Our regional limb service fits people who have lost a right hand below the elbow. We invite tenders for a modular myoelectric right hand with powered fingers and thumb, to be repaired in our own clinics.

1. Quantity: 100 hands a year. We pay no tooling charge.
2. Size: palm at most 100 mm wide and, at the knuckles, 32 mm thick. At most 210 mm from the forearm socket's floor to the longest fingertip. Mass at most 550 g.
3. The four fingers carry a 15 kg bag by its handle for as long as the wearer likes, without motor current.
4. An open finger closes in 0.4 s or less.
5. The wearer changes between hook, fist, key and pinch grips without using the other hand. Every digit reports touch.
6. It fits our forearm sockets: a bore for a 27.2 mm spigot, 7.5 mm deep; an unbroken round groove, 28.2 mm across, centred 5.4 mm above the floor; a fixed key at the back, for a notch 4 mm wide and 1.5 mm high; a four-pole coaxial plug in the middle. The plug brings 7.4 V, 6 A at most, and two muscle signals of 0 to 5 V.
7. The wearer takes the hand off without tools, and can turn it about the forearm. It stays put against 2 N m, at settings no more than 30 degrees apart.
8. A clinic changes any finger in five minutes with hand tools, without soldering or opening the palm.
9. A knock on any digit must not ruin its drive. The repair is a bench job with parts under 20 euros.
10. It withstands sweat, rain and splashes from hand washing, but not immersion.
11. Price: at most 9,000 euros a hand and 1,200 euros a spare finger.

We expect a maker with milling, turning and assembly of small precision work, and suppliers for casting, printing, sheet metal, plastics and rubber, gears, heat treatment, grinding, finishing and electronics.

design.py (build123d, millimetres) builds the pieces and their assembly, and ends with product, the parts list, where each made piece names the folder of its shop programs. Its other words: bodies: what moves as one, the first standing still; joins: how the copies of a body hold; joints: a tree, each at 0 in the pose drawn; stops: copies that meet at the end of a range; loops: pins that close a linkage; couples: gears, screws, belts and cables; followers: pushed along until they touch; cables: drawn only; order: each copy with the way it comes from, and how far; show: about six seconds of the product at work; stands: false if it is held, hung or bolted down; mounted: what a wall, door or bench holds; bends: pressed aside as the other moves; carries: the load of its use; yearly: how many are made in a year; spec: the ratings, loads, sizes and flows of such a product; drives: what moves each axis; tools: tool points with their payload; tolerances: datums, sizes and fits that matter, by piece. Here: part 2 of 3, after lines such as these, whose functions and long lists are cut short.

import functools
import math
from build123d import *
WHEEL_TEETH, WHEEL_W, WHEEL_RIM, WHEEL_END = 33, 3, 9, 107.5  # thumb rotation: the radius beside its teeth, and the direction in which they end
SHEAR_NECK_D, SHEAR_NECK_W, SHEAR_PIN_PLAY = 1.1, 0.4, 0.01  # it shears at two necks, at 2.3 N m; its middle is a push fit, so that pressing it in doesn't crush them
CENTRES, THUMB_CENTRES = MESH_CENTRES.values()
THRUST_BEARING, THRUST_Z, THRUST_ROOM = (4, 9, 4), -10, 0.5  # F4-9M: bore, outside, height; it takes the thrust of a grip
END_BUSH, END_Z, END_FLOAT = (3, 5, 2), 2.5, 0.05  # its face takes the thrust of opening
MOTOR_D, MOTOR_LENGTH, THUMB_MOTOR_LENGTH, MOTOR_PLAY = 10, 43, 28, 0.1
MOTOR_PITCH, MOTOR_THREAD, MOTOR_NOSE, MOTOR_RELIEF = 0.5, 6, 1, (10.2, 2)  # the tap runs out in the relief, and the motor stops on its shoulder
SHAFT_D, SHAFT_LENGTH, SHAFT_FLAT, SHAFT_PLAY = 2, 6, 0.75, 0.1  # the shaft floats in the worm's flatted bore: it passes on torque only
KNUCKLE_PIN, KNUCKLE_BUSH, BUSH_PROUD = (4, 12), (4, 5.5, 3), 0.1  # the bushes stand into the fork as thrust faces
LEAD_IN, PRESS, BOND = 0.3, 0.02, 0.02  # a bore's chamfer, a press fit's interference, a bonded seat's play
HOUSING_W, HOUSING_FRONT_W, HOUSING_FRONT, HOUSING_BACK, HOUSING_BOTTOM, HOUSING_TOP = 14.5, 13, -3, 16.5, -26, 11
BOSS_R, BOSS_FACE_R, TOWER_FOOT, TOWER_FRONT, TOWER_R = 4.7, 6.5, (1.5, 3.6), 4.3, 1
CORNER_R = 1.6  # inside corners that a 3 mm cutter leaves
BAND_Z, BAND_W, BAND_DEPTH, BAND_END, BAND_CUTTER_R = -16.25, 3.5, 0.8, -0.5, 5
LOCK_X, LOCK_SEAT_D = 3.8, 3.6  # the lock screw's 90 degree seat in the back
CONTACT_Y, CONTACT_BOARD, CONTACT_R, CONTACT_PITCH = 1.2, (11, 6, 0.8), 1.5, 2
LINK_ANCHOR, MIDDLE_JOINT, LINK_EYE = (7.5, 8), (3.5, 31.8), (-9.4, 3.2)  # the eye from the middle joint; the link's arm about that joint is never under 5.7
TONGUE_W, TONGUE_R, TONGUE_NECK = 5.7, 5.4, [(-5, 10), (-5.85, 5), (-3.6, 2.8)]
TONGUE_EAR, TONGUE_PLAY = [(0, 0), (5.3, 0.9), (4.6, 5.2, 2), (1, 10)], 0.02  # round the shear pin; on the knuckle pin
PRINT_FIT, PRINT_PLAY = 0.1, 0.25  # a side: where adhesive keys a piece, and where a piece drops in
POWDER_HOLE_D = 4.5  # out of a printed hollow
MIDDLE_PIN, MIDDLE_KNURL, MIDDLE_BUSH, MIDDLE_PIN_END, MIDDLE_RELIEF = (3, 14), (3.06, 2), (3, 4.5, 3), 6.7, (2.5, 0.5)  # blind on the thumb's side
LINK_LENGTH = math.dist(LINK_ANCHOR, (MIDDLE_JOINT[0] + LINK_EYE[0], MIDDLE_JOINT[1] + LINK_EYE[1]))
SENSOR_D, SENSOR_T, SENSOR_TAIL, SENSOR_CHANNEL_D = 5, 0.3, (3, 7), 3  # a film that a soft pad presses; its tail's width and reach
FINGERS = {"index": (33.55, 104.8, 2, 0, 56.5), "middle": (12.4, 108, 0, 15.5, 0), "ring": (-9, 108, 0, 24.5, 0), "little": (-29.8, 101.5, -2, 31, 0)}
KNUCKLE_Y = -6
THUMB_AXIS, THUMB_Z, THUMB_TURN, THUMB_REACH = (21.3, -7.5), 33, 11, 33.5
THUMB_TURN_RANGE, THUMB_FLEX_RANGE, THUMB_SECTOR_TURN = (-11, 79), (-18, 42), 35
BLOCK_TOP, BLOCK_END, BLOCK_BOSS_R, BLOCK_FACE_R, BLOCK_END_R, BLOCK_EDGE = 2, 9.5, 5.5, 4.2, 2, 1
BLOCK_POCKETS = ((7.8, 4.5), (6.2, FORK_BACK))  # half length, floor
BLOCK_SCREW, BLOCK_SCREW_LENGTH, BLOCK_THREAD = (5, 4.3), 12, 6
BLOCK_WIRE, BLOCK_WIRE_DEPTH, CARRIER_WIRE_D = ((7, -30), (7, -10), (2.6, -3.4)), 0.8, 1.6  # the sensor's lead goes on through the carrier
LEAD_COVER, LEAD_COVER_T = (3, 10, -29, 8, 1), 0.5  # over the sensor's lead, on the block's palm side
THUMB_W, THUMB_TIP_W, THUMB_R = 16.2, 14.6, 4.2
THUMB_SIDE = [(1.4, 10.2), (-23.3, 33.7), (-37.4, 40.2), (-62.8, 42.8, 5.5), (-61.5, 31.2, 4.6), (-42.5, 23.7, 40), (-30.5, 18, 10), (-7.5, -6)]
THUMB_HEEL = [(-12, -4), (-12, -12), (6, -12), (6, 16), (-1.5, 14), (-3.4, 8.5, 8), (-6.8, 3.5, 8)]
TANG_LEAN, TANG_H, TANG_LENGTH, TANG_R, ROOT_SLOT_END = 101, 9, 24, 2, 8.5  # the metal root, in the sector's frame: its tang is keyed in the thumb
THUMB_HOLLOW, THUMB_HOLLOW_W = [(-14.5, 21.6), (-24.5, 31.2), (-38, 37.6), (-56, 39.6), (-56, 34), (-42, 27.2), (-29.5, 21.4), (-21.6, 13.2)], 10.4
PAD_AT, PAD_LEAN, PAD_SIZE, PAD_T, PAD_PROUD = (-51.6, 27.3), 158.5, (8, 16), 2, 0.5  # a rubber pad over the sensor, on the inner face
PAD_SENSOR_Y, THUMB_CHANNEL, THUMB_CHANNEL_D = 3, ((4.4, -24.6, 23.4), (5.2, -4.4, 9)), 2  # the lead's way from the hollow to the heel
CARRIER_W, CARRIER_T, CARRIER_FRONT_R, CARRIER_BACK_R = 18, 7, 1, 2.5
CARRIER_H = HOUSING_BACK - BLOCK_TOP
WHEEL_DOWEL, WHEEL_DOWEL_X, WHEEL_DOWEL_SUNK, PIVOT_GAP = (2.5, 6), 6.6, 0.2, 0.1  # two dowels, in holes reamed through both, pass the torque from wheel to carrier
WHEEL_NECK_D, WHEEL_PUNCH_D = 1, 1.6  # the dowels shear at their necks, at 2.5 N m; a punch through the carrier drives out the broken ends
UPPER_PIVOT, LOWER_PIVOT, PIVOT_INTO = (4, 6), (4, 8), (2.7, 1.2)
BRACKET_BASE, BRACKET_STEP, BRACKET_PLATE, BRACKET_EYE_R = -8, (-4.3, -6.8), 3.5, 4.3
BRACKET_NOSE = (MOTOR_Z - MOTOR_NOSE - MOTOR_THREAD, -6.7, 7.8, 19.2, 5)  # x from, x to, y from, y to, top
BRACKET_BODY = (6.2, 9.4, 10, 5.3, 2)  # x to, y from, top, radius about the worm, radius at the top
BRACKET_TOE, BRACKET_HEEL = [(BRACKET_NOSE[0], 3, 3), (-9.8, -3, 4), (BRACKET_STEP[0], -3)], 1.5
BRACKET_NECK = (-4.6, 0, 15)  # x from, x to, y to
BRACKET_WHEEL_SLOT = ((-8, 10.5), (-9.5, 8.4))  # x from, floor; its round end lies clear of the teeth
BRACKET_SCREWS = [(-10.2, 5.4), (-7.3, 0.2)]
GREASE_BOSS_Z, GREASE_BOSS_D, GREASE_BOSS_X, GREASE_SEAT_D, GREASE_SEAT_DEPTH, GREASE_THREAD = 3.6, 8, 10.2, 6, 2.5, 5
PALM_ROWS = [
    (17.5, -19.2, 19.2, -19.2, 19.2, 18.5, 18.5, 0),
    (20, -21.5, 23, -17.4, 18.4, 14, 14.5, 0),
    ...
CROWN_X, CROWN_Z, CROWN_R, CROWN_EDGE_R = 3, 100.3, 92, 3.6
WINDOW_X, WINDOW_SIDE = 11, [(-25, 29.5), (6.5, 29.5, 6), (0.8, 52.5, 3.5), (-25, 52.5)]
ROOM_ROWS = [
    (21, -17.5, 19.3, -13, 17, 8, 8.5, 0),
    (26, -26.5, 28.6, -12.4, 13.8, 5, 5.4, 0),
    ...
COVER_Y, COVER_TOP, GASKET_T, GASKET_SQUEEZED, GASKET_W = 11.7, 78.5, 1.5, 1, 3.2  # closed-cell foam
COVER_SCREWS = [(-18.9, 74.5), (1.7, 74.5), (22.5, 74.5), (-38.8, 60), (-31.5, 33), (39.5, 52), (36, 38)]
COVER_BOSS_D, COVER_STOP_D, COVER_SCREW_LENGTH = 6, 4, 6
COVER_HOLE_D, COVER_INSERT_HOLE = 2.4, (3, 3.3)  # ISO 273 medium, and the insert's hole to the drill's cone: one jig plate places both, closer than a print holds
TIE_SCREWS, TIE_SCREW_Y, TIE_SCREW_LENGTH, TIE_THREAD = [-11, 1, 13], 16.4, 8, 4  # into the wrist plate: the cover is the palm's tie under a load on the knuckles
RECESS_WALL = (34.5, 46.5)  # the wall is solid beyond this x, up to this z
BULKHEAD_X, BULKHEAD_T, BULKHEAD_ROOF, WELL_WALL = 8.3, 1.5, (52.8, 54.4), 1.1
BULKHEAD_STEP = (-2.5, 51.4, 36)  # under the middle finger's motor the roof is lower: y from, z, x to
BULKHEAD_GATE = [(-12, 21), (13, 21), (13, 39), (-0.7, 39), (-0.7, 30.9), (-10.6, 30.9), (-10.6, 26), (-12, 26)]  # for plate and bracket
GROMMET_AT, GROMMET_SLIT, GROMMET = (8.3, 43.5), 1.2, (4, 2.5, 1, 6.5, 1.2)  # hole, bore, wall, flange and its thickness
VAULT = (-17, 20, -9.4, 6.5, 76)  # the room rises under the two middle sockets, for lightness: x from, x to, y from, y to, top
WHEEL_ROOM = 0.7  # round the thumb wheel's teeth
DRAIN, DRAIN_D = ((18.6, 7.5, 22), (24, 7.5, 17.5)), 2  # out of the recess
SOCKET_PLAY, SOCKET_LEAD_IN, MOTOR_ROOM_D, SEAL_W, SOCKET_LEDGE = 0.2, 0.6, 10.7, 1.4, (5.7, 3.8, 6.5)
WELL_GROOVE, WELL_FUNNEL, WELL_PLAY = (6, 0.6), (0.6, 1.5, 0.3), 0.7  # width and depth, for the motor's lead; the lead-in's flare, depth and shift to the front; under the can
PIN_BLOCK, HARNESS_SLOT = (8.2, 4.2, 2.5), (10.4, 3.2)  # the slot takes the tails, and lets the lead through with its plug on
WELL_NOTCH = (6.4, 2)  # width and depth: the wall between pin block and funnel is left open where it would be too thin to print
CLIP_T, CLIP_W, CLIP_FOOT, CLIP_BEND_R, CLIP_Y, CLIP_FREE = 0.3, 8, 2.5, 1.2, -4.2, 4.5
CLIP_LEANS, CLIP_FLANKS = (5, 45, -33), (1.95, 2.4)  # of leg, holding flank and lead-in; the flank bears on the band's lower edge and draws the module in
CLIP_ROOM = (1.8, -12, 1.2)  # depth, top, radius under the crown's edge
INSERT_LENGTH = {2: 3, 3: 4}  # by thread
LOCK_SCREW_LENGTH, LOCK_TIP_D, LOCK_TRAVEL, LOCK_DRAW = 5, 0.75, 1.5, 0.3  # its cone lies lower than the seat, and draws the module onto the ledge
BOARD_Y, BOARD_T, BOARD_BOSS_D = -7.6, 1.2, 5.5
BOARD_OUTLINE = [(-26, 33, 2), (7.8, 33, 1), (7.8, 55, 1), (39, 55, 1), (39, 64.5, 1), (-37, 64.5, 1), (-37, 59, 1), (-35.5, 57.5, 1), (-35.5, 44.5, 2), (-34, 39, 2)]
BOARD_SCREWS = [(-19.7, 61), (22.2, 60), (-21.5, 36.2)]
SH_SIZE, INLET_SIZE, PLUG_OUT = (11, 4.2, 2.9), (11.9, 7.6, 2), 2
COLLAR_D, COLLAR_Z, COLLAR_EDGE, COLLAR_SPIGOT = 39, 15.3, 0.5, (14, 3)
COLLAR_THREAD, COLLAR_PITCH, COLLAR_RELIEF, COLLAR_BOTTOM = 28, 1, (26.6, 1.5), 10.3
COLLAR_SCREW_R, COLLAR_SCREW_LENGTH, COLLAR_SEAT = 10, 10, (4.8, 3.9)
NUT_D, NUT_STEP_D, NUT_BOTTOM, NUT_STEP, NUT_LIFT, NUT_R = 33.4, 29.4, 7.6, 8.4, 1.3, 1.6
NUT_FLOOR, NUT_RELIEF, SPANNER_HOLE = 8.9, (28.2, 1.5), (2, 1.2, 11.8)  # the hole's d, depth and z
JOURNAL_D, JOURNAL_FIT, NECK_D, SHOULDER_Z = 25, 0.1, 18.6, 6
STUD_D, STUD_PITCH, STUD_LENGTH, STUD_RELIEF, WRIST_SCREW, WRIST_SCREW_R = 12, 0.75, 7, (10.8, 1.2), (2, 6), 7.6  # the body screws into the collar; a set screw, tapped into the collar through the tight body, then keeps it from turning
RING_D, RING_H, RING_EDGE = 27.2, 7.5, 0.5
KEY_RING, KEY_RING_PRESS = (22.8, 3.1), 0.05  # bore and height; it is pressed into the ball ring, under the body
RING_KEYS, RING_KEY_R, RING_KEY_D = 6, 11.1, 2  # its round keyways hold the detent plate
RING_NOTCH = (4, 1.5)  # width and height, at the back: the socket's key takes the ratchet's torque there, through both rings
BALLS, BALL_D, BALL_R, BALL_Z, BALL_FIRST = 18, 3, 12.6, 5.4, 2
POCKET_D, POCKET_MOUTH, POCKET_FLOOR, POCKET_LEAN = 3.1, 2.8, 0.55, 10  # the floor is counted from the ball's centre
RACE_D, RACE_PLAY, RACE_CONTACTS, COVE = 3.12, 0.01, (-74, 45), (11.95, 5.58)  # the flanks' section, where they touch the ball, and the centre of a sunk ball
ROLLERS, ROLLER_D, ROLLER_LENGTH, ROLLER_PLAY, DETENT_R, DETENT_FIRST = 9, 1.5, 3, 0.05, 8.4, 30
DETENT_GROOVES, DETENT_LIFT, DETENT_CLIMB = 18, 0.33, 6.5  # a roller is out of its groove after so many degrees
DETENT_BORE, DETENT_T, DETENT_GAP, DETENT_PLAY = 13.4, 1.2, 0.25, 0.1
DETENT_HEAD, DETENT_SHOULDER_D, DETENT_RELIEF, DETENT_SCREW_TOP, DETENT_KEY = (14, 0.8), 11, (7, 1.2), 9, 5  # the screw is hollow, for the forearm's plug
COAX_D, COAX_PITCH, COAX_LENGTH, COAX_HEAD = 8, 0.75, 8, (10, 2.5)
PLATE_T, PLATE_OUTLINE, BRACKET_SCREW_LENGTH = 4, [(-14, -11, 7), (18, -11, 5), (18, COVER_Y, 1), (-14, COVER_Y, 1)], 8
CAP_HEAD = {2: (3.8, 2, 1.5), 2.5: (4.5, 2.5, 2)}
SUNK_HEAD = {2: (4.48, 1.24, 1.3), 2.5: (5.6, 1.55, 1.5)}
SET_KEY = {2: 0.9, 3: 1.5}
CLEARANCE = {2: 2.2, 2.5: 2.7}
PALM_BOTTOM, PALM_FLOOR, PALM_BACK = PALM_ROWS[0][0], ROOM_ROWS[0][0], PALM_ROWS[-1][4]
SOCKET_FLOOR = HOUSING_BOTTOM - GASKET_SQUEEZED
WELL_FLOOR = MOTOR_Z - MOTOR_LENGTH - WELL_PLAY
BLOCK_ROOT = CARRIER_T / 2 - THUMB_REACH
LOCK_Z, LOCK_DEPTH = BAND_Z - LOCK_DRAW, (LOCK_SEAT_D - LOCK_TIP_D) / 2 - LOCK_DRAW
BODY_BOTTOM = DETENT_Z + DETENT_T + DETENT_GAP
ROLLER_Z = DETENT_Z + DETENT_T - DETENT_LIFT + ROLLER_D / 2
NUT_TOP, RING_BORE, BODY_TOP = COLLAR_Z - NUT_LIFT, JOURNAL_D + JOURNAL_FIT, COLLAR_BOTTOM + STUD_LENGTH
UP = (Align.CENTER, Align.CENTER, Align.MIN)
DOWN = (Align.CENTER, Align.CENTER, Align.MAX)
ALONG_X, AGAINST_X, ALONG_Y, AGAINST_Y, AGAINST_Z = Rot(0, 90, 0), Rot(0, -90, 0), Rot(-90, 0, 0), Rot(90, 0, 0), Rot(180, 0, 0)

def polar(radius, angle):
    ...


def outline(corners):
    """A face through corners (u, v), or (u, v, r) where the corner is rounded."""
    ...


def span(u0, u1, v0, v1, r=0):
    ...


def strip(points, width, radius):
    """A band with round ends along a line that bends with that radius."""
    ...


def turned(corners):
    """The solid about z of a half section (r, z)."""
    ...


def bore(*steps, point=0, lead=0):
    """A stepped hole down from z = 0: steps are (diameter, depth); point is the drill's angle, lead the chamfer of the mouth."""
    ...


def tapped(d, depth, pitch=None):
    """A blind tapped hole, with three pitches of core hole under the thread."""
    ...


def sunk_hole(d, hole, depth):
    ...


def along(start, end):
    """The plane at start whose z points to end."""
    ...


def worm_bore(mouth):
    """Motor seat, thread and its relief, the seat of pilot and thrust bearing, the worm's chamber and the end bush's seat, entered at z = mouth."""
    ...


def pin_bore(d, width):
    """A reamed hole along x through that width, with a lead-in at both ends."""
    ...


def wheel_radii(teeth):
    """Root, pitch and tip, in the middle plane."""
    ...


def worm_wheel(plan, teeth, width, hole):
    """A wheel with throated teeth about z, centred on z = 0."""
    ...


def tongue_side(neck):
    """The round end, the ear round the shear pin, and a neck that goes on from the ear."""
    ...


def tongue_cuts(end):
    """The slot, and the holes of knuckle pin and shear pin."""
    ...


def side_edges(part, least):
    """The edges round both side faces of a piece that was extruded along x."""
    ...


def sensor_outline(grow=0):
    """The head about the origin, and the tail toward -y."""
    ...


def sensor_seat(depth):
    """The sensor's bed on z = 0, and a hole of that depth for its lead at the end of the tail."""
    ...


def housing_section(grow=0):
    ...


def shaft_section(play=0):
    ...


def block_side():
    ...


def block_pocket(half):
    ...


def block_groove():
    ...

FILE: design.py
@functools.cache
def make_thumb_block():
    with BuildPart() as block:
        extrude(Plane.YZ * block_side(), HOUSING_W / 2, both=True)
        fillet(side_edges(block, 0.9), BLOCK_EDGE)
        for side, radius in ((1, BOSS_FACE_R), (-1, BLOCK_FACE_R)):  # the wider spot face lets the sensor's lead swing under its cover
            with BuildSketch(Plane.YZ.offset(side * HOUSING_FRONT_W / 2)):
                Circle(radius)
            extrude(amount=side * 2, mode=Mode.SUBTRACT)
        for half, floor in BLOCK_POCKETS:
            extrude(Plane.XZ.offset(-floor) * block_pocket(half), 15, mode=Mode.SUBTRACT)
        with Locations((0, BLOCK_TOP, BAND_Z)):
            Box(2 * HOUSING_W, 2 * BAND_DEPTH, BAND_W, mode=Mode.SUBTRACT)
        add(Pos(0, CENTRES, 0) * worm_bore(BLOCK_ROOT), mode=Mode.SUBTRACT)
        add(pin_bore(KNUCKLE_BUSH[1], HOUSING_FRONT_W), mode=Mode.SUBTRACT)
        with Locations(*[Pos(side * BLOCK_SCREW[0], BLOCK_SCREW[1], BLOCK_ROOT) * AGAINST_Z for side in (1, -1)]):
            add(tapped(2, BLOCK_THREAD), mode=Mode.SUBTRACT)
        extrude(Plane.YZ.offset(HOUSING_W / 2) * block_groove(), -BLOCK_WIRE_DEPTH, mode=Mode.SUBTRACT)
    return block.part


def lead_cover_outline():
    with BuildSketch() as sketch:
        add(span(*LEAD_COVER))
        Circle(BLOCK_BOSS_R - 0.2)
    return sketch.sketch


@functools.cache
def make_lead_cover():
    with BuildPart() as cover:
        extrude(lead_cover_outline(), LEAD_COVER_T)
    return cover.part


PAD = Pos(0, *PAD_AT) * Rot(PAD_LEAN, 0, 0) * Pos(0, 0, PAD_PROUD - PAD_T)
PAD_SENSOR = PAD * Pos(0, PAD_SENSOR_Y, -SENSOR_T)


def pad_outline(grow=0):
    x, y = PAD_SIZE[0] / 2 + grow, PAD_SIZE[1] / 2 + grow
    return span(-x, x, -y, y, x - 1)


@functools.cache
def make_thumb_pad():
    with BuildPart() as pad:
        extrude(pad_outline(), PAD_T)
    return pad.part


def tang_side(grow=0):
    return span(0, TANG_LENGTH + grow, -TANG_H / 2 - grow, TANG_H / 2 + grow, TANG_R + grow).rotate(Axis.Z, TANG_LEAN)


def thumb_root_side():
    with BuildSketch() as sketch:
        add(tongue_side([]))
        add(tang_side())
        fillet([v for v in sketch.vertices() if TONGUE_R - 0.01 < math.hypot(v.X, v.Y) < 2 * TONGUE_R and abs(abs(Vector(v).cross(Vector(polar(1, TANG_LEAN))).Z) - TANG_H / 2) < 0.01], CORNER_R)
    return sketch.sketch


@functools.cache
def make_thumb_root():
    with BuildPart() as root:
        extrude(Plane.YZ * thumb_root_side(), TONGUE_W / 2, both=True)
        add(tongue_cuts(ROOT_SLOT_END), mode=Mode.SUBTRACT)
    return root.part


@functools.cache
def make_thumb():
    reach = -min(c[0] for c in THUMB_SIDE)
    half = [(THUMB_W / 2 + (THUMB_W - THUMB_TIP_W) / 2 * y / reach, y) for y in (10, -reach - 5)]
    with BuildPart() as hollow:
        extrude(Plane.YZ * outline(THUMB_HOLLOW), THUMB_HOLLOW_W / 2, both=True)
        fillet(hollow.edges(), THUMB_R / 2)
    with BuildPart() as thumb:
        extrude(Plane.YZ * outline(THUMB_SIDE), THUMB_W, both=True)
        extrude(outline(half + [(-x, y) for x, y in reversed(half)]), 60, both=True, mode=Mode.INTERSECT)
        fillet([e for e in side_edges(thumb, 0.9) if math.hypot(e.center().Y, e.center().Z) > TONGUE_R], THUMB_R)
        extrude(Plane.YZ * outline(THUMB_HEEL), THUMB_W, both=True, mode=Mode.SUBTRACT)
        add(hollow.part, mode=Mode.SUBTRACT)
        extrude(Plane.YZ * tang_side(PRINT_FIT).rotate(Axis.Z, THUMB_SECTOR_TURN), TONGUE_W / 2 + PRINT_FIT, both=True, mode=Mode.SUBTRACT)
        with Locations(Rot(THUMB_SECTOR_TURN + TANG_LEAN - 90, 0, 0) * Pos(0, 0, TANG_LENGTH)):  # lets the powder out
            Cylinder(POWDER_HOLE_D / 2, 2 * POWDER_HOLE_D, mode=Mode.SUBTRACT)
        extrude(PAD * pad_outline(PRINT_FIT), PAD_T + 1, mode=Mode.SUBTRACT)
        add(PAD_SENSOR * sensor_seat(5.5), mode=Mode.SUBTRACT)
        with Locations(along(*THUMB_CHANNEL)):
            Cylinder(THUMB_CHANNEL_D / 2, math.dist(*THUMB_CHANNEL) + 3, align=UP, mode=Mode.SUBTRACT)
    return thumb.part


CARRIER_WIRE = (BLOCK_WIRE_DEPTH / 2 - HOUSING_W / 2, 0, HOUSING_BACK - BLOCK_WIRE[0][0])
WHEEL_DOWELS = [(side * WHEEL_DOWEL_X, 0, 0) for side in (1, -1)]
DOWEL_DEPTH = WHEEL_DOWEL[1] + WHEEL_DOWEL_SUNK - WHEEL_W + 0.5  # in the carrier


def carrier_plan():
    x, y = CARRIER_W / 2, CARRIER_T / 2
    return outline([(-x, -y, CARRIER_FRONT_R), (x, -y, CARRIER_FRONT_R), (x, y, CARRIER_BACK_R), (-x, y, CARRIER_BACK_R)])


@functools.cache
def make_thumb_carrier():
    with BuildPart() as carrier:
        extrude(carrier_plan(), CARRIER_H)
        with Locations(Pos(0, 0, HOUSING_BACK - CENTRES) * Rot(0, 0, 90)):
            add(pin_bore(MOTOR_D + MOTOR_PLAY, CARRIER_T), mode=Mode.SUBTRACT)
        with Locations(Pos(0, 0, CARRIER_H / 2) * AGAINST_X):
            add(pin_bore(UPPER_PIVOT[0] - PRESS, CARRIER_H), mode=Mode.SUBTRACT)
        Cylinder((LOWER_PIVOT[0] + TONGUE_PLAY) / 2, HOUSING_BACK - CENTRES, align=UP, mode=Mode.SUBTRACT)  # the lower pivot is free here: only the dowels pass torque
        for side in (1, -1):
            with Locations(Pos(side * BLOCK_SCREW[0], 0, HOUSING_BACK - BLOCK_SCREW[1]) * ALONG_Y):
                Cylinder(CLEARANCE[2] / 2, CARRIER_T, mode=Mode.SUBTRACT)
        with Locations(Pos(CARRIER_WIRE) * ALONG_Y):
            Cylinder(CARRIER_WIRE_D / 2, CARRIER_T, mode=Mode.SUBTRACT)
        with Locations(*[Pos(place) * AGAINST_Z for place in WHEEL_DOWELS]):
            add(bore((WHEEL_DOWEL[0] - PRESS, DOWEL_DEPTH), (WHEEL_PUNCH_D, CARRIER_H + 1), lead=LEAD_IN), mode=Mode.SUBTRACT)
    return carrier.part


def thumb_wheel_outline():
    tip, flat = wheel_radii(WHEEL_TEETH)[2], -CARRIER_T / 2
    start, tangent, end = (math.sqrt(tip ** 2 - flat ** 2), flat), polar(WHEEL_RIM, WHEEL_END + math.degrees(math.acos(WHEEL_RIM / tip))), (-math.sqrt(WHEEL_RIM ** 2 - flat ** 2), flat)
    with BuildSketch() as sketch:
        with BuildLine():
            RadiusArc(start, polar(tip, WHEEL_END), -tip)
            Line(polar(tip, WHEEL_END), tangent)
            RadiusArc(tangent, end, -WHEEL_RIM)
            Line(end, start)
        make_face()
    return sketch.sketch


@functools.cache
def make_thumb_wheel():
    with BuildPart() as wheel:
        add(worm_wheel(thumb_wheel_outline(), WHEEL_TEETH, WHEEL_W, LOWER_PIVOT[0] - PRESS))
        with Locations(*[Pos(place) * AGAINST_X for place in WHEEL_DOWELS]):
            add(pin_bore(WHEEL_DOWEL[0] - PRESS, WHEEL_W), mode=Mode.SUBTRACT)
    return wheel.part


def wheel_dowel_section():
    """From below: the end that is pressed into the wheel, the neck across the joint, and the end that is bonded into the carrier."""
    (d, length), joint, lead = WHEEL_DOWEL, WHEEL_W - WHEEL_DOWEL_SUNK, 0.15
    pressed, neck, bonded = d / 2, WHEEL_NECK_D / 2, (d - PRESS - BOND) / 2
    low, high = joint - SHEAR_NECK_W / 2, joint + SHEAR_NECK_W / 2
    return [(0, 0), (pressed - lead, 0), (pressed, lead), (pressed, low), (neck, low), (neck, high), (bonded, high), (bonded, length - lead), (bonded - lead, length), (0, length)]


@functools.cache
def make_wheel_dowel():
    with BuildPart() as dowel:
        revolve(Plane.XZ * outline(wheel_dowel_section()), Axis.Z)
    return dowel.part


BRACKET_WORM = Location(Plane((0, THUMB_CENTRES, -WHEEL_W / 2), x_dir=(0, 0, -1), z_dir=(1, 0, 0)))
BRACKET_FOOT, BRACKET_HEAD = -WHEEL_W - PIVOT_GAP, CARRIER_H + PIVOT_GAP  # the faces between which the carrier turns


def bracket_foot_plan():
    x, r = BRACKET_NOSE[0], BRACKET_EYE_R
    return outline([(x, THUMB_CENTRES), *BRACKET_TOE, (-2, -r, 3), (r, -r, r), (r, BRACKET_HEEL), BRACKET_BODY[:2], (BRACKET_BODY[0], THUMB_CENTRES)])


def bracket_pad_plan():
    """What stands on the wrist plate."""
    x0, x1, y0, y1, _ = BRACKET_NOSE
    return outline([(x0, y1), *BRACKET_TOE, (BRACKET_STEP[0], 3), (x1, y0), (x1, y1)])


def bracket_head_plan():
    (x0, x1, back), r = BRACKET_NECK, BRACKET_EYE_R
    return outline([(x0, back, 1), (x0, -r, r), (r, -r, r), (r, 2.5, 4), (x1, 7.8, 4.2), (x1, back, 1)])


def bracket_body_side():
    _, front, top, radius, top_r = BRACKET_BODY
    return outline([(front, BRACKET_STEP[1]), (THUMB_CENTRES + radius, BRACKET_STEP[1], radius), (THUMB_CENTRES + radius, top, top_r), (front, top)])


def wheel_slot(start):
    return span(start, GREASE_BOSS_X, BRACKET_FOOT, BRACKET_FOOT + WHEEL_W + 0.4, CORNER_R)


@functools.cache
def make_thumb_bracket():
    nose_from, nose_to, nose_front, nose_back, nose_top = BRACKET_NOSE
    body_to, body_front, body_top, *_ = BRACKET_BODY
    with BuildPart() as bracket:
        extrude(Plane.YZ.offset(nose_from) * span(nose_front, nose_back, BRACKET_BASE, nose_top), nose_to - nose_from)
        extrude(Plane.YZ.offset(nose_to) * bracket_body_side(), body_to - nose_to)
        extrude(Plane.XY.offset(BRACKET_STEP[1]) * bracket_foot_plan(), BRACKET_FOOT - BRACKET_STEP[1])
        extrude(Plane.XY.offset(BRACKET_BASE) * bracket_pad_plan(), BRACKET_STEP[1] - BRACKET_BASE)
        extrude(Plane.XY.offset(BRACKET_HEAD) * bracket_head_plan(), BRACKET_PLATE)
        with BuildSketch(Plane.XY.offset(body_top)):  # the neck
            add(bracket_head_plan())
            add(span(-20, 20, -20, body_front), mode=Mode.SUBTRACT)
        extrude(amount=BRACKET_HEAD - body_top)
        with Locations(Pos(body_to, THUMB_CENTRES, GREASE_BOSS_Z) * ALONG_X):
            Cylinder(GREASE_BOSS_D / 2, GREASE_BOSS_X - body_to, align=UP)
        with Locations(Pos(GREASE_BOSS_X, THUMB_CENTRES, GREASE_BOSS_Z) * ALONG_X):
            add(bore((GREASE_SEAT_D, GREASE_SEAT_DEPTH), (3, GREASE_SEAT_DEPTH + GREASE_THREAD), (2.5, GREASE_BOSS_X), point=140), mode=Mode.SUBTRACT)
        for start, floor in BRACKET_WHEEL_SLOT:
            extrude(Plane.XZ.offset(-floor) * wheel_slot(start), floor, mode=Mode.SUBTRACT)
        add(BRACKET_WORM * worm_bore(nose_from), mode=Mode.SUBTRACT)
        with Locations(Pos(0, 0, (BRACKET_STEP[1] + BRACKET_HEAD + BRACKET_PLATE) / 2) * AGAINST_X):
            add(pin_bore(KNUCKLE_BUSH[1], BRACKET_HEAD + BRACKET_PLATE - BRACKET_STEP[1]), mode=Mode.SUBTRACT)
        with Locations(*[(x, y, BRACKET_BASE) for x, y in BRACKET_SCREWS]):
            Cylinder(2.5 / 2, BRACKET_FOOT - BRACKET_BASE, align=UP, mode=Mode.SUBTRACT)
    return bracket.part


# ================================================================ Palm

def palm_section(z, x0, x1, front, back, left_r, right_r, hollow):
    with BuildSketch(Plane.XY.offset(z)) as sketch:
        with BuildLine():
            a, b = x0 + left_r, x1 - right_r
            Spline((a, front), ((a + b) / 2, front + hollow), (b, front), tangents=((1, 0), (1, 0)))
            RadiusArc((b, front), (x1, front + right_r), -right_r)
            Line((x1, front + right_r), (x1, back - right_r))
            RadiusArc((x1, back - right_r), (b, back), -right_r)
            Line((b, back), (a, back))
            RadiusArc((a, back), (x0, back - left_r), -left_r)
            Line((x0, back - left_r), (x0, front + left_r))
            RadiusArc((x0, front + left_r), (a, front), -left_r)
        make_face()
    return sketch.sketch


def row_at(rows, z):
    """The row at height z, on curves through the given rows that never overshoot them."""
    rates = [[(v - u) / (b[0] - a[0]) for u, v in zip(a, b)] for a, b in zip(rows, rows[1:])]
    slopes = [rates[0], *([2 * p * q / (p + q) if p * q > 0 else 0 for p, q in zip(a, b)] for a, b in zip(rates, rates[1:])), rates[-1]]
    k = min(sum(row[0] <= z for row in rows), len(rates)) - 1
    h = rows[k + 1][0] - rows[k][0]
    t = (z - rows[k][0]) / h
    return [(1 + 2 * t) * (1 - t) ** 2 * a + t * (1 - t) ** 2 * h * p + t * t * (3 - 2 * t) * b + t * t * (t - 1) * h * q for a, b, p, q in zip(rows[k], rows[k + 1], slopes[k], slopes[k + 1])]


def lofted(rows, count):
    """A smooth body through the rows, with its sections closer together toward the wrist."""
    with BuildPart() as body:
        loft([palm_section(*row_at(rows, rows[0][0] + (rows[-1][0] - rows[0][0]) * (t + 5 * t * t) / 6)) for t in (k / count for k in range(count + 1))])
    return body.part


@functools.cache
def palm_skin():
    with BuildPart() as skin:
        add(lofted(PALM_ROWS, 24))
        with Locations(Pos(CROWN_X, 0, CROWN_Z - CROWN_R) * ALONG_Y * Rot(0, 0, 90)):
            Cylinder(CROWN_R, 60, mode=Mode.INTERSECT)
        fillet(skin.faces().filter_by(GeomType.CYLINDER).sort_by(Axis.Z)[-1].edges(), CROWN_EDGE_R)
    return skin.part


@functools.cache
def palm_room():
    return lofted(ROOM_ROWS, 14)


def seat(finger):
    """The drive's frame of a seated module."""
    x, z, fan, *_ = FINGERS[finger]
    return Pos(x, KNUCKLE_Y, z) * Rot(0, fan, 0)


def well_plan(grow=0):
    """About the motor's axis: the well, with a groove on the side of the motor's lead."""
    r, half = MOTOR_ROOM_D / 2 + grow, WELL_GROOVE[0] / 2 + grow
    with BuildSketch() as sketch:
        Circle(r)
        add(span(-r - WELL_GROOVE[1], 0, -half, half, 0.5 + grow))
    return sketch.sketch

@functools.cache
def finger_socket():
    """All that one module takes out of the palm."""
    front, back = HOUSING_FRONT - SOCKET_PLAY, HOUSING_BACK + SOCKET_PLAY
    ledge_x, *ledge_y = SOCKET_LEDGE
    slot_front, clip_front = CLIP_Y - CLIP_T / 2 - PRINT_FIT, front - CLIP_ROOM[0]
    flare, depth, shift = WELL_FUNNEL
    mouth = MOTOR_ROOM_D / 2 + flare
    with BuildPart() as socket:
        extrude(Plane.XY.offset(SOCKET_FLOOR) * housing_section(SOCKET_PLAY), -SOCKET_FLOOR)
        extrude(Plane.XY.offset(SOCKET_FLOOR) * span(-ledge_x, ledge_x, *ledge_y), GASKET_SQUEEZED, mode=Mode.SUBTRACT)
        extrude(Pos(0, CENTRES, WELL_FLOOR) * well_plan(), HOUSING_BOTTOM - WELL_FLOOR)
        add(Pos(0, CENTRES - shift, SOCKET_FLOOR) * turned([(0, GASKET_SQUEEZED), (mouth, GASKET_SQUEEZED), (mouth, 0), (mouth - 2 * flare, -2 * depth), (0, -2 * depth)]))
        with Locations((0, CONTACT_Y, SOCKET_FLOOR)):
            Box(PIN_BLOCK[0] + 2 * PRINT_PLAY, PIN_BLOCK[1] + 2 * PRINT_PLAY, PIN_BLOCK[2], align=DOWN)
            Box(*HARNESS_SLOT, 12, align=DOWN)
        extrude(Plane.YZ * span(CONTACT_Y, CENTRES, SOCKET_FLOOR - WELL_NOTCH[1], HOUSING_BOTTOM), WELL_NOTCH[0] / 2, both=True)
        extrude(Plane.YZ * outline([(clip_front, SOCKET_FLOOR), (front + 1, SOCKET_FLOOR), (front + 1, CLIP_ROOM[1]), (clip_front, *CLIP_ROOM[1:])]), CLIP_W / 2 + PRINT_PLAY, both=True)
        extrude(Plane.YZ * span(slot_front, slot_front + CLIP_T + 2 * PRINT_PLAY, SOCKET_FLOOR - CLIP_FOOT, SOCKET_FLOOR), CLIP_W / 2 + PRINT_PLAY, both=True)
        with Locations(Pos(LOCK_X, PALM_BACK - KNUCKLE_Y + 1, LOCK_Z) * ALONG_Y):
            add(bore((4, INSERT_LENGTH[3] + 1), (3.4, PALM_BACK - KNUCKLE_Y - back + 2)))
    return socket.part


def socket_mouth(finger):
    """The lead-in: a funnel that follows the slope of the crown."""
    x, z, fan, *_ = FINGERS[finger]
    slope = math.degrees(math.asin((x - CROWN_X) / CROWN_R))
    crown = Pos(0, 0, CROWN_Z - CROWN_R + polar(CROWN_R, slope)[0] - z) * Rot(0, slope - fan, 0)
    sections = []
    for rise in (-1.5, 0.5):
        with BuildPart() as prism:
            extrude(housing_section(SOCKET_PLAY + SOCKET_LEAD_IN * (1 + rise / 1.3)), -20)
            split(bisect_by=Plane(crown).offset(rise), keep=Keep.BOTTOM)
        sections.append(prism.faces().sort_by(Axis.Z)[-1])
    with BuildPart() as funnel:
        loft(sections, ruled=True)
    return seat(finger) * funnel.part


@functools.cache
def bulkhead():
    """The wall beside the thumb recess with the grommet's seat, its roof, and a cup round the index finger's motor."""
    (roof, top), (step_y, step_z, step_to), (hole, _, panel, flange, _) = BULKHEAD_ROOF, BULKHEAD_STEP, GROMMET
    with BuildPart() as wall:
        extrude(Plane.YZ.offset(BULKHEAD_X) * span(-20, 20, PALM_BOTTOM, top), BULKHEAD_T)
        extrude(Plane.YZ.offset(BULKHEAD_X) * outline(BULKHEAD_GATE), BULKHEAD_T, mode=Mode.SUBTRACT)
        extrude(Plane.YZ.offset(BULKHEAD_X) * span(-20, 20, roof, top), 50)
        extrude(Plane.YZ.offset(BULKHEAD_X) * span(step_y, 20, step_z, top), step_to - BULKHEAD_X)
        extrude(seat("index") * Pos(0, CENTRES, WELL_FLOOR - WELL_WALL) * well_plan(WELL_WALL), 5.7)
        with Locations(Pos(BULKHEAD_X, *GROMMET_AT) * AGAINST_X):
            add(bore((flange + 2 * PRINT_PLAY, BULKHEAD_T - panel), (hole, BULKHEAD_T)), mode=Mode.SUBTRACT)
        extrude(Plane.YZ.offset(BULKHEAD_X) * span(GROMMET_AT[0], 20, GROMMET_AT[1] - GROMMET_SLIT / 2, GROMMET_AT[1] + GROMMET_SLIT / 2), BULKHEAD_T, mode=Mode.SUBTRACT)
    return wall.part


def insert_hole():
    return bore((3, INSERT_LENGTH[2]), (2.4, INSERT_LENGTH[2] + 0.8))


@functools.cache
def make_palm():
    with BuildPart() as room:
        add(palm_room())
        extrude(Plane.XY.offset(VAULT[4]) * span(*VAULT[:4], 2), ROOM_ROWS[-1][0] - VAULT[4] - 1)
        with Locations(*[Pos(x, BOARD_Y, z) * ALONG_Y for x, z in BOARD_SCREWS]):
            Cylinder(BOARD_BOSS_D / 2, 6, align=DOWN, mode=Mode.SUBTRACT)
        with Locations(*[Pos(x, COVER_Y + 3, z) * ALONG_Y for x, z in COVER_SCREWS]):
            Cylinder(COVER_BOSS_D / 2, 8, align=DOWN, mode=Mode.SUBTRACT)
        extrude(Plane.XZ * span(RECESS_WALL[0], 50, 0, RECESS_WALL[1], 2), 20, both=True, mode=Mode.SUBTRACT)
        add(bulkhead(), mode=Mode.SUBTRACT)
    with BuildPart() as window:
        extrude(Plane.YZ.offset(WINDOW_X) * outline(WINDOW_SIDE), 50)
        add(bulkhead(), mode=Mode.SUBTRACT)
    with BuildPart() as palm:
        add(palm_skin())
        add(room.part, mode=Mode.SUBTRACT)
        extrude(Plane.YZ * span(COVER_Y, 30, 0, COVER_TOP), 60, both=True, mode=Mode.SUBTRACT)
        add(window.part, mode=Mode.SUBTRACT)
        with Locations(along(*DRAIN)):
            Cylinder(DRAIN_D / 2, math.dist(*DRAIN), align=UP, mode=Mode.SUBTRACT)
        with Locations((*THUMB_AXIS, THUMB_Z + BRACKET_STEP[1] - 0.3)):  # room for the bracket's lower eye
            Box(3 * BRACKET_EYE_R, 2 * BRACKET_EYE_R + 0.4, 5, align=UP, mode=Mode.SUBTRACT)
        with Locations((*THUMB_AXIS, THUMB_Z - WHEEL_W / 2)):
            Cylinder(wheel_radii(WHEEL_TEETH)[2] + WHEEL_ROOM, WHEEL_W + 2 * WHEEL_ROOM, mode=Mode.SUBTRACT)
        with Locations(*map(seat, FINGERS)):
            add(finger_socket(), mode=Mode.SUBTRACT)
        add([socket_mouth(finger) for finger in FINGERS], mode=Mode.SUBTRACT)
        with Locations(*[Pos(x, BOARD_Y, z) * ALONG_Y for x, z in BOARD_SCREWS]):
            add(insert_hole(), mode=Mode.SUBTRACT)
        with Locations(*[Pos(x, COVER_Y, z) * ALONG_Y for x, z in COVER_SCREWS]):
            add(bore(COVER_INSERT_HOLE, point=118), mode=Mode.SUBTRACT)
        with Locations((0, 0, PALM_BOTTOM)):
            Cylinder(COLLAR_SPIGOT[0] / 2 + PRINT_FIT, PALM_FLOOR - PALM_BOTTOM, align=UP, mode=Mode.SUBTRACT)
            with PolarLocations(COLLAR_SCREW_R, 4, 45):
                Cylinder(CLEARANCE[2.5] / 2 + PRINT_FIT, PALM_FLOOR - PALM_BOTTOM, align=UP, mode=Mode.SUBTRACT)
    return palm.part


COVER_SEAT = COVER_Y + GASKET_SQUEEZED
TIE_Z = PALM_FLOOR + PLATE_T / 2
COVER_HEADS = [*((x, PALM_BACK - 0.4, z) for x, z in COVER_SCREWS), *((x, TIE_SCREW_Y, TIE_Z) for x in TIE_SCREWS)]
COVER_STOPS = [(x, z) for x, _, z in COVER_HEADS]


@functools.cache
def make_rear_cover():
    with BuildPart() as cover:
        add(palm_skin())
        extrude(Plane.YZ * span(COVER_SEAT, 30, PALM_BOTTOM + 0.1, COVER_TOP - 0.2), 60, both=True, mode=Mode.INTERSECT)
        with Locations(*[Pos(x, COVER_Y, z) * ALONG_Y for x, z in COVER_STOPS]):  # stops: the screws clamp through these, not through the gasket
            Cylinder(COVER_STOP_D / 2, GASKET_SQUEEZED, align=UP)
        with Locations(*[Pos(head) * ALONG_Y for head in COVER_HEADS]):
            add(sunk_hole(2, COVER_HOLE_D, 6), mode=Mode.SUBTRACT)
    return cover.part


def gasket_outline():
    """(x, z): a frame that follows the rim of the service opening, with an ear at each screw and a branch along the bulkhead."""
    heights = [PALM_BOTTOM + 0.6, 23, 29, 36, 46, 56, COVER_TOP - 0.5]
    rim = lambda z, side: (row := row_at(PALM_ROWS, z))[1 + side] + (1 - 2 * side) * (0.4 + row[5 + side] - math.sqrt(row[5 + side] ** 2 - max(COVER_SEAT + row[5 + side] - row[4], 0) ** 2))
    wall, roof = BULKHEAD_X + BULKHEAD_T / 2, BULKHEAD_ROOF[0]
    corners = [(rim(z, 1), z) for z in heights] + [(rim(z, 0), z) for z in reversed(heights)]
    with BuildSketch() as sketch:
        add(outline(corners))
        with BuildSketch(mode=Mode.SUBTRACT):
            add(outline(corners))
            offset(amount=-GASKET_W, kind=Kind.INTERSECTION)
            with Locations(*COVER_STOPS):
                Circle(COVER_STOP_D / 2 + SEAL_W, mode=Mode.SUBTRACT)
            add(strip([(wall, 0), (wall, roof), (50, roof)], GASKET_W, GASKET_W / 2 + 0.2), mode=Mode.SUBTRACT)
        with Locations(*COVER_STOPS):
            Circle(COVER_STOP_D / 2 + 0.15, mode=Mode.SUBTRACT)
    return sketch.sketch


@functools.cache
def make_cover_gasket():
    with BuildPart() as gasket:
        extrude(gasket_outline(), GASKET_T)
    return gasket.part


def seal_outline():
    with BuildSketch() as sketch:
        add(housing_section(SOCKET_PLAY / 2))
        add(housing_section(SOCKET_PLAY / 2 - SEAL_W), mode=Mode.SUBTRACT)
    return sketch.sketch


@functools.cache
def make_module_seal():
    with BuildPart() as seal:
        extrude(seal_outline(), GASKET_T)
    return seal.part


def clip_line():
    """The clip's middle line (y, z) in the drive's frame: foot, root, knee, crest in the band, tip."""
    root, (leg_y, leg_z), (flank_y, flank_z) = SOCKET_FLOOR + 0.5, *(polar(1, 90 - lean) for lean in CLIP_LEANS[:2])
    leg = ((BAND_Z - BAND_W / 2 - root) * flank_y - (HOUSING_FRONT - CLIP_Y) * flank_z + CLIP_T / 2) / (leg_z * flank_y - leg_y * flank_z)
    points = [(CLIP_Y, SOCKET_FLOOR - CLIP_FOOT), (CLIP_Y, root)]
    for length, lean in zip((leg, *CLIP_FLANKS), CLIP_LEANS):
        points.append(tuple(a + b for a, b in zip(points[-1], polar(length, 90 - lean))))
    return points, CLIP_BEND_R + CLIP_T / 2


@functools.cache
def make_module_clip():
    points, radius = clip_line()
    with BuildPart() as clip:
        with BuildSketch(Plane.YZ):
            with BuildLine():
                FilletPolyline(*points, radius=radius)
            trace(line_width=CLIP_T)
        extrude(amount=CLIP_W / 2, both=True)
    return clip.part


@functools.cache
def make_gate_seal():
    """The sealant that fills the bulkhead's gate round wrist plate and bracket."""
    with BuildPart() as bead:
        extrude(Plane.YZ.offset(BULKHEAD_X) * outline(BULKHEAD_GATE), BULKHEAD_T)
        split(bisect_by=Plane.XZ.offset(-COVER_Y))
        extrude(Plane.XY.offset(PALM_FLOOR) * outline(PLATE_OUTLINE), PLATE_T, mode=Mode.SUBTRACT)
        for plan, top in ((bracket_foot_plan(), BRACKET_FOOT), (span(*BRACKET_NOSE[:4]), BRACKET_NOSE[4])):
            extrude(Pos(*THUMB_AXIS, THUMB_Z + BRACKET_BASE) * plan, top - BRACKET_BASE, mode=Mode.SUBTRACT)
    return bead.part


def board_outline():
    """Its x is the palm's -x, its y the palm's z; the parts face the cover."""
    return outline([(-x, *rest) for x, *rest in BOARD_OUTLINE])


@functools.cache
def make_main_board():
    with BuildPart() as board:
        extrude(board_outline(), BOARD_T)
        with Locations(*[(-x, z) for x, z in BOARD_SCREWS]):
            Hole(CLEARANCE[2] / 2)
    return board.part


# ================================================================ Wrist

def collar_section():
    neck, relief, flange, spigot, hole = COLLAR_THREAD / 2, COLLAR_RELIEF[0] / 2, COLLAR_D / 2, COLLAR_SPIGOT[0] / 2, STUD_D / 2
    top = PALM_BOTTOM + COLLAR_SPIGOT[1]
    return [(hole, COLLAR_BOTTOM), (neck - 0.4, COLLAR_BOTTOM), (neck, COLLAR_BOTTOM + 0.4), (neck, COLLAR_Z - COLLAR_RELIEF[1]), (relief, COLLAR_Z - COLLAR_RELIEF[1]), (relief, COLLAR_Z),
            (flange, COLLAR_Z, 2 * COLLAR_EDGE), (flange, PALM_BOTTOM), (spigot, PALM_BOTTOM), (spigot, top - COLLAR_EDGE), (spigot - COLLAR_EDGE, top), (hole, top)]


@functools.cache
def make_collar():
    with BuildPart() as collar:
        revolve(Plane.XZ * outline(collar_section()), Axis.Z)
        chamfer(collar.edges().filter_by(GeomType.CIRCLE).group_by(Axis.Z)[0].sort_by(SortBy.RADIUS)[0], LEAD_IN)
        with Locations(Pos(0, 0, COLLAR_BOTTOM) * AGAINST_Z):
            with PolarLocations(COLLAR_SCREW_R, 4, 45):
                CounterBoreHole(CLEARANCE[2.5] / 2, COLLAR_SEAT[0] / 2, COLLAR_SEAT[1])
            with Locations((0, -WRIST_SCREW_R)):
                add(tapped(WRIST_SCREW[0], WRIST_SCREW[1] / 2 + 0.5), mode=Mode.SUBTRACT)
    return collar.part


def flank_centre(contact):
    """(r, z) of the centre of the race's flank that touches the ball in that direction, counted from inward toward +z."""
    out, up = polar((RACE_D - BALL_D) / 2 - RACE_PLAY, -contact)
    return BALL_R + out, BALL_Z + up


def nut_section():
    guide, skirt, thread, relief = (NECK_D + JOURNAL_FIT) / 2, JOURNAL_D / 2, COLLAR_THREAD / 2, NUT_RELIEF[0] / 2
    return [(guide, SHOULDER_Z), (skirt, SHOULDER_Z), (skirt, NUT_BOTTOM), (NUT_STEP_D / 2, NUT_BOTTOM), (NUT_STEP_D / 2, NUT_STEP), (NUT_D / 2, NUT_STEP, NUT_R), (NUT_D / 2, NUT_TOP - LEAD_IN),
            (NUT_D / 2 - LEAD_IN, NUT_TOP), (thread, NUT_TOP), (thread, NUT_FLOOR + NUT_RELIEF[1]), (relief, NUT_FLOOR + NUT_RELIEF[1]), (relief, NUT_FLOOR), (guide, NUT_FLOOR)]


@functools.cache
def make_union_nut():
    with BuildPart() as nut:
        with BuildSketch(Plane.XZ):
            add(outline(nut_section()))
            with Locations(flank_centre(RACE_CONTACTS[1])):
                Circle(RACE_D / 2, mode=Mode.SUBTRACT)
        revolve(axis=Axis.Z)
        add(Pos(0, NUT_D / 2, SPANNER_HOLE[2]) * ALONG_Y * bore(SPANNER_HOLE[:2], point=140), mode=Mode.SUBTRACT)
    return nut.part


def body_section():
    journal, neck, relief, stud, thread_from = JOURNAL_D / 2, NECK_D / 2, STUD_RELIEF[0] / 2, STUD_D / 2, COLLAR_BOTTOM + STUD_RELIEF[1]
    return [(COAX_D / 2, BODY_BOTTOM), (journal - 0.2, BODY_BOTTOM), (journal, BODY_BOTTOM + 0.2), (journal, SHOULDER_Z), (neck, SHOULDER_Z), (neck, COLLAR_BOTTOM - LEAD_IN), (neck - LEAD_IN, COLLAR_BOTTOM),
            (relief, COLLAR_BOTTOM), (relief, thread_from), (stud, thread_from), (stud, BODY_TOP - 0.4), (stud - 0.4, BODY_TOP), (COAX_D / 2, BODY_TOP)]


ROLLER_PLACES = [Rot(0, 0, DETENT_FIRST + k * 360 / ROLLERS) * Pos(DETENT_R, 0, ROLLER_Z) for k in range(ROLLERS)]
KEY_PLACES = [polar(RING_KEY_R, k * 360 / RING_KEYS) for k in range(RING_KEYS)]


def roller_slot():
    x, y = ROLLER_LENGTH / 2 + 0.5, (ROLLER_D + ROLLER_PLAY) / 2
    return span(-x, x, -y, y, 0.55)


@functools.cache
def make_wrist_body():
    with BuildPart() as body:
        with BuildSketch(Plane.XZ):
            add(outline(body_section()))
            for centre, d in ((flank_centre(RACE_CONTACTS[0]), RACE_D), (COVE, BALL_D)):
                with Locations(centre):
                    Circle(d / 2, mode=Mode.SUBTRACT)
        revolve(axis=Axis.Z)
        for place in ROLLER_PLACES:
            extrude(place * roller_slot(), ROLLER_D / 2, both=True, mode=Mode.SUBTRACT)
        with Locations((0, WRIST_SCREW_R)):
            Hole((WRIST_SCREW[0] + BOND) / 2)
    return body.part


def ring_section():
    inside, outside = RING_BORE / 2, RING_D / 2
    return [(inside + LEAD_IN, 0), (outside - RING_EDGE, 0), (outside, RING_EDGE), (outside, RING_H), (inside + LEAD_IN, RING_H), (inside, RING_H - LEAD_IN), (inside, LEAD_IN)]


def ring_notch():
    return span(-RING_NOTCH[0] / 2, RING_NOTCH[0] / 2, BALL_R - 4, BALL_R + 4, CORNER_R)


POCKETS = [Rot(0, 0, BALL_FIRST + k * 360 / BALLS) * Pos(BALL_R, 0, BALL_Z) * Rot(0, POCKET_LEAN - 90, 0) for k in range(BALLS)]  # about each ball, with z inward


@functools.cache
def make_ball_ring():
    with BuildPart() as ring:
        revolve(Plane.XZ * outline(ring_section()), Axis.Z)
        with Locations(*POCKETS):
            add(Pos(0, 0, BALL_D / 2) * bore((POCKET_D, BALL_D / 2 + POCKET_FLOOR), point=140), mode=Mode.SUBTRACT)
            Cylinder(POCKET_MOUTH / 2, BALL_D, align=DOWN, mode=Mode.SUBTRACT)
        extrude(ring_notch(), RING_NOTCH[1], mode=Mode.SUBTRACT)
    return ring.part


def key_ring_section():
    inside, outside, top = KEY_RING[0] / 2, (RING_BORE + KEY_RING_PRESS) / 2, KEY_RING[1]
    return [(inside, 0), (outside, 0), (outside, top - LEAD_IN), (outside - LEAD_IN, top), (inside, top)]


@functools.cache
def make_key_ring():
    with BuildPart() as ring:
        revolve(Plane.XZ * outline(key_ring_section()), Axis.Z)
        with Locations(*KEY_PLACES):
            Hole(RING_KEY_D / 2)
        extrude(ring_notch(), RING_NOTCH[1], mode=Mode.SUBTRACT)
    return ring.part


def detent_outline():
    with BuildSketch() as sketch:
        Circle(KEY_RING[0] / 2 - DETENT_PLAY)
        with Locations(*KEY_PLACES):
            Circle((RING_KEY_D - DETENT_PLAY) / 2)
        Circle(DETENT_BORE / 2, mode=Mode.SUBTRACT)
    return sketch.sketch


def detent_groove():
    """Along x, under z = 0: a seat of the roller's radius between two round shoulders. It widens outward, so that a roller climbs with its whole length."""
    r, over, sections = ROLLER_D / 2, 0.01, []
    for x in (DETENT_BORE / 2 - 0.2, DETENT_R + 1, RING_KEY_R + RING_KEY_D / 2):
        reach = x * math.radians(DETENT_CLIMB)
        across, down = polar(r, 90 - 2 * math.degrees(math.atan((DETENT_LIFT + over) / reach)))
        left, right = ((x, side * across, r - down - DETENT_LIFT) for side in (-1, 1))
        with BuildLine() as line:
            ThreePointArc(left, (x, 0, -DETENT_LIFT), right)
            TangentArc((x, reach, over), right, tangent=(0, -1, 0))
            Polyline((x, reach, over), (x, reach, r), (x, -reach, r), (x, -reach, over))
            TangentArc((x, -reach, over), left, tangent=(0, 1, 0))
        sections.append(Face(line.wire()))
    with BuildPart() as groove:
        loft(sections)
    return groove.part


@functools.cache
def make_detent_plate():
    groove = detent_groove()
    with BuildPart() as plate:
        extrude(detent_outline(), DETENT_T)
        with Locations((0, 0, DETENT_T)), PolarLocations(0, DETENT_GROOVES, DETENT_FIRST):
            add(groove, mode=Mode.SUBTRACT)
    return plate.part


def detent_screw_section():
    head, shoulder, neck, crest, thread_from = DETENT_HEAD[0] / 2, DETENT_SHOULDER_D / 2, DETENT_RELIEF[0] / 2, COAX_D / 2, BODY_BOTTOM + DETENT_RELIEF[1]
    return [(0, 0), (head, 0), (head, DETENT_HEAD[1]), (shoulder, DETENT_HEAD[1]), (shoulder, BODY_BOTTOM), (neck, BODY_BOTTOM), (neck, thread_from), (crest, thread_from),
            (crest, DETENT_SCREW_TOP - 0.4), (crest - 0.4, DETENT_SCREW_TOP), (0, DETENT_SCREW_TOP)]


@functools.cache
def make_detent_screw():
    with BuildPart() as screw:
        revolve(Plane.XZ * outline(detent_screw_section()), Axis.Z)
        with BuildSketch():
            RegularPolygon(DETENT_KEY / 2, 6, major_radius=False)
        extrude(amount=DETENT_SCREW_TOP, mode=Mode.SUBTRACT)
    return screw.part


PLATE_SCREWS = [(THUMB_AXIS[0] + x, THUMB_AXIS[1] + y) for x, y in BRACKET_SCREWS]


@functools.cache
def make_wrist_plate():
    with BuildPart() as plate:
        extrude(outline(PLATE_OUTLINE), PLATE_T)
        Hole(STUD_D / 2)
        with PolarLocations(COLLAR_SCREW_R, 4, 45):
            Hole(2.5 / 2)
        with Locations(*[Pos(x, y, 0.1) * AGAINST_Z for x, y in PLATE_SCREWS]):
            add(sunk_hole(2.5, CLEARANCE[2.5], PLATE_T), mode=Mode.SUBTRACT)
        with Locations(*[Pos(x, COVER_Y, PLATE_T / 2) * ALONG_Y for x in TIE_SCREWS]):
            add(tapped(2, TIE_THREAD), mode=Mode.SUBTRACT)
    return plate.part


# ================================================================ Bought parts

def keyed(corners, key, top, depth):
    """A turned screw with a hexagon socket."""
    with BuildPart() as screw:
        revolve(Plane.XZ * outline(corners), Axis.Z)
        with BuildSketch(Plane.XY.offset(top)):
            RegularPolygon(key / 2, 6, major_radius=False)
        extrude(amount=-depth, mode=Mode.SUBTRACT)
    return screw.part


def shank(d, length):
    return [(d / 2, 0.12 * d - length), (0.38 * d, -length), (0, -length)]


@functools.cache
def make_cap_screw(d, length):
    head, height, key = CAP_HEAD[d]
    return keyed([(0, height), (head / 2 - 0.15, height), (head / 2, height - 0.15), (head / 2, 0), (d / 2, 0), *shank(d, length)], key, height, 0.55 * height)


@functools.cache
def make_sunk_screw(d, length):
    head, height, key = SUNK_HEAD[d]
    return keyed([(0, 0), (head / 2, 0), (d / 2, -height), *shank(d, length)], key, 0, 0.7 * height)


@functools.cache
def make_lock_screw():
    cone = (3 - LOCK_TIP_D) / 2
    return keyed([(0, 0), (1.5, 0), (1.5, cone - LOCK_SCREW_LENGTH), (LOCK_TIP_D / 2, -LOCK_SCREW_LENGTH), (0, -LOCK_SCREW_LENGTH)], SET_KEY[3], 0, 2)


@functools.cache
def make_wrist_screw():
    d, length = WRIST_SCREW
    return keyed([(0, 0), (d / 2, 0), *shank(d, length)], SET_KEY[d], 0, 1)


@functools.cache
def make_grease_screw():
    return keyed([(0, 1.65), (1.15, 1.65), (2.85, 0.9, 1), (2.85, 0), (1.5, 0), *shank(3, 4)], 2, 1.65, 1)


@functools.cache
def make_insert(d):
    return turned([(d / 2, 0), (d / 2 + 0.5, 0), (d / 2 + 0.5, -INSERT_LENGTH[d]), (d / 2, -INSERT_LENGTH[d])])


@functools.cache
def make_dowel(d, length):
    return turned([(0, 0), (0.4 * d, 0), (d / 2, d / 10), (d / 2, length - d / 10), (0.4 * d, length), (0, length)])


@functools.cache
def make_middle_pin():
    (d, length), (knurl, width) = MIDDLE_PIN, MIDDLE_KNURL
    return turned([(0, 0), (0.4 * d, 0), (d / 2, d / 10), (d / 2, length - width), (knurl / 2, length - width + 0.3), (knurl / 2, length), (0, length)])


@functools.cache
def make_bush(inside, outside, length):
    r, out = inside / 2 + 0.02, outside / 2
    return turned([(r, 0), (out - 0.15, 0), (out, 0.4), (out, length - 0.4), (out - 0.15, length), (r, length)])


@functools.cache
def make_end_bush():
    inside, outside, length = END_BUSH
    return turned([(inside / 2, 0), (outside / 2, 0), (outside / 2, length - 0.2), (outside / 2 - 0.05, length), (inside / 2, length)])


@functools.cache
def make_shaft_washer(inside, outside, height):
    return turned([(inside / 2, 0.72 * height), (outside / 2 - 0.1, 0.72 * height), (outside / 2 - 0.1, height), (inside / 2, height)])


@functools.cache
def make_housing_washer(inside, outside, height):
    r, out = inside / 2 + 0.1, outside / 2
    return turned([(r, 0), (out, 0), (out, 0.28 * height), (out - 0.4, 0.28 * height), (out - 0.4, 0.72 * height), (r, 0.72 * height)])


@functools.cache
def make_gearmotor(length):
    """Gearhead, motor and encoder in one can; the nose face is at z = 0."""
    can, nose, hole = MOTOR_D / 2, (THRUST_BEARING[1] - BOND) / 2, SHAFT_D / 2 + 0.02
    return turned([(0, -length), (can - 0.2, -length), (can, 0.2 - length), (can, -MOTOR_NOSE), (nose, -MOTOR_NOSE), (nose, 0), (nose - 0.8, 0), (nose - 0.8, -0.5), (hole, -0.5), (hole, -8), (0, -8)])


@functools.cache
def make_motor_shaft():
    with BuildPart() as shaft:
        Cylinder(SHAFT_D / 2, 7.95, align=DOWN)
        extrude(shaft_section(), SHAFT_LENGTH)
    return shaft.part


@functools.cache
def make_touch_sensor():
    with BuildPart() as sensor:
        extrude(sensor_outline(), SENSOR_T)
    return sensor.part


@functools.cache
def make_pin_block():
    """Two rows of four spring pins at their working height; the body's top is at z = 0."""
    with BuildPart() as block:
        Box(*PIN_BLOCK, align=DOWN)
        with GridLocations(CONTACT_PITCH, CONTACT_PITCH, 4, 2):
            Cylinder(0.45, GASKET_SQUEEZED, align=UP)
    return block.part


@functools.cache
def make_header(width, depth, height):
    """A side-entry socket on z = 0, open toward +y; the key is a slot in its roof."""
    with BuildPart() as header:
        Box(width, depth, height, align=UP)
        with Locations((0, 0.8, height / 2)):
            Box(width - 1.4, depth, height - 0.9, mode=Mode.SUBTRACT)
        with Locations((width / 4, depth / 2, height)):
            Box(1.1, 3, 1, mode=Mode.SUBTRACT)
    return header.part


@functools.cache
def make_plug(width, depth, height):
    with BuildPart() as plug:
        extrude(Plane.XY.offset(0.45) * span(0.69 - width / 2, width / 2 - 0.69, 0.8 - depth / 2, depth / 2 + PLUG_OUT), height - 0.9)
        extrude(Plane.XY.offset(height - 0.45) * span(width / 4 - 0.5, width / 4 + 0.5, depth / 2 - 1.4, depth / 2 + PLUG_OUT), 0.45)
    return plug.part


@functools.cache
def make_coax_socket():
    """Four contact rings in a stepped bore that opens downward; its head bears on z = 0."""
    r, head = COAX_D / 2, COAX_HEAD[0] / 2
    steps = [(2.4 - 0.45 * k, 2 * (k + end) - COAX_LENGTH) for k in range(4) for end in (0, 1)]
    return turned([(0, COAX_HEAD[1]), (head, COAX_HEAD[1]), (head, 0), (r, 0), (r, -COAX_LENGTH), *steps, (0, steps[-1][1])])


def make_disc_spring(outside, inside, thickness, height):
    """At its free height."""
    return turned([(inside / 2, 0), (outside / 2, height - thickness), (outside / 2, height), (inside / 2, thickness)])


@functools.cache
def make_roller():
    return turned([(0, -ROLLER_LENGTH / 2), (ROLLER_D / 2, -ROLLER_LENGTH / 2, 0.15), (ROLLER_D / 2, ROLLER_LENGTH / 2, 0.15), (0, ROLLER_LENGTH / 2)])


def make_grommet(hole, bore_d, panel, flange, lip):
    """The wall that it sits in lies under z = 0."""
    inside, groove, outside, r = bore_d / 2, hole / 2, flange / 2, 0.4 * lip
    return turned([(inside, lip, r / 2), (outside, lip, r), (outside, 0, r), (groove, 0), (groove, -panel), (outside, -panel, r), (outside, -panel - lip, r), (inside, -panel - lip, r / 2)])


@functools.cache
def make_ball(d):
    with BuildPart() as ball:
        Sphere(d / 2)
    return ball.part


# ================================================================ Where things stand

def four_bar(bend):
    """For a knuckle bent so far: the middle joint's bend, and the link's direction in the housing."""
    turn = lambda v, a: Vector(v).rotate(Axis.Z, a)
    heading = lambda v: math.degrees(math.atan2(v.Y, v.X))
    joint, crank = turn(MIDDLE_JOINT, bend), math.hypot(*LINK_EYE)
    to_anchor = Vector(LINK_ANCHOR) - joint
    opening = math.degrees(math.acos((to_anchor.length ** 2 + crank ** 2 - LINK_LENGTH ** 2) / (2 * to_anchor.length * crank)))
    eye = heading(to_anchor) - opening
    return (eye - heading(Vector(LINK_EYE)) - bend + 90) % 360 - 90, heading(Vector(polar(crank, eye)) - to_anchor)


ON_HINGE = Location(Plane.YZ)  # lays a flat piece, drawn about z, on a hinge along x
BENDS = [finger[3] for finger in FINGERS.values()]
SEATS = [seat(name) for name in FINGERS]
MODULES = [place * Pos(0, 0, finger[4]) for place, finger in zip(SEATS, FINGERS.values())]
PROXIMALS = [place * Rot(bend, 0, 0) for place, bend in zip(MODULES, BENDS)]
DISTALS = [place * Pos(0, *MIDDLE_JOINT) * Rot(four_bar(bend)[0], 0, 0) for place, bend in zip(PROXIMALS, BENDS)]
LINKS = [place * Pos(0, *LINK_ANCHOR) * Rot(four_bar(bend)[1], 0, 0) for place, bend in zip(MODULES, BENDS)]

BRACKET = Pos(*THUMB_AXIS, THUMB_Z)
CARRIER = BRACKET * Rot(0, 0, THUMB_TURN)
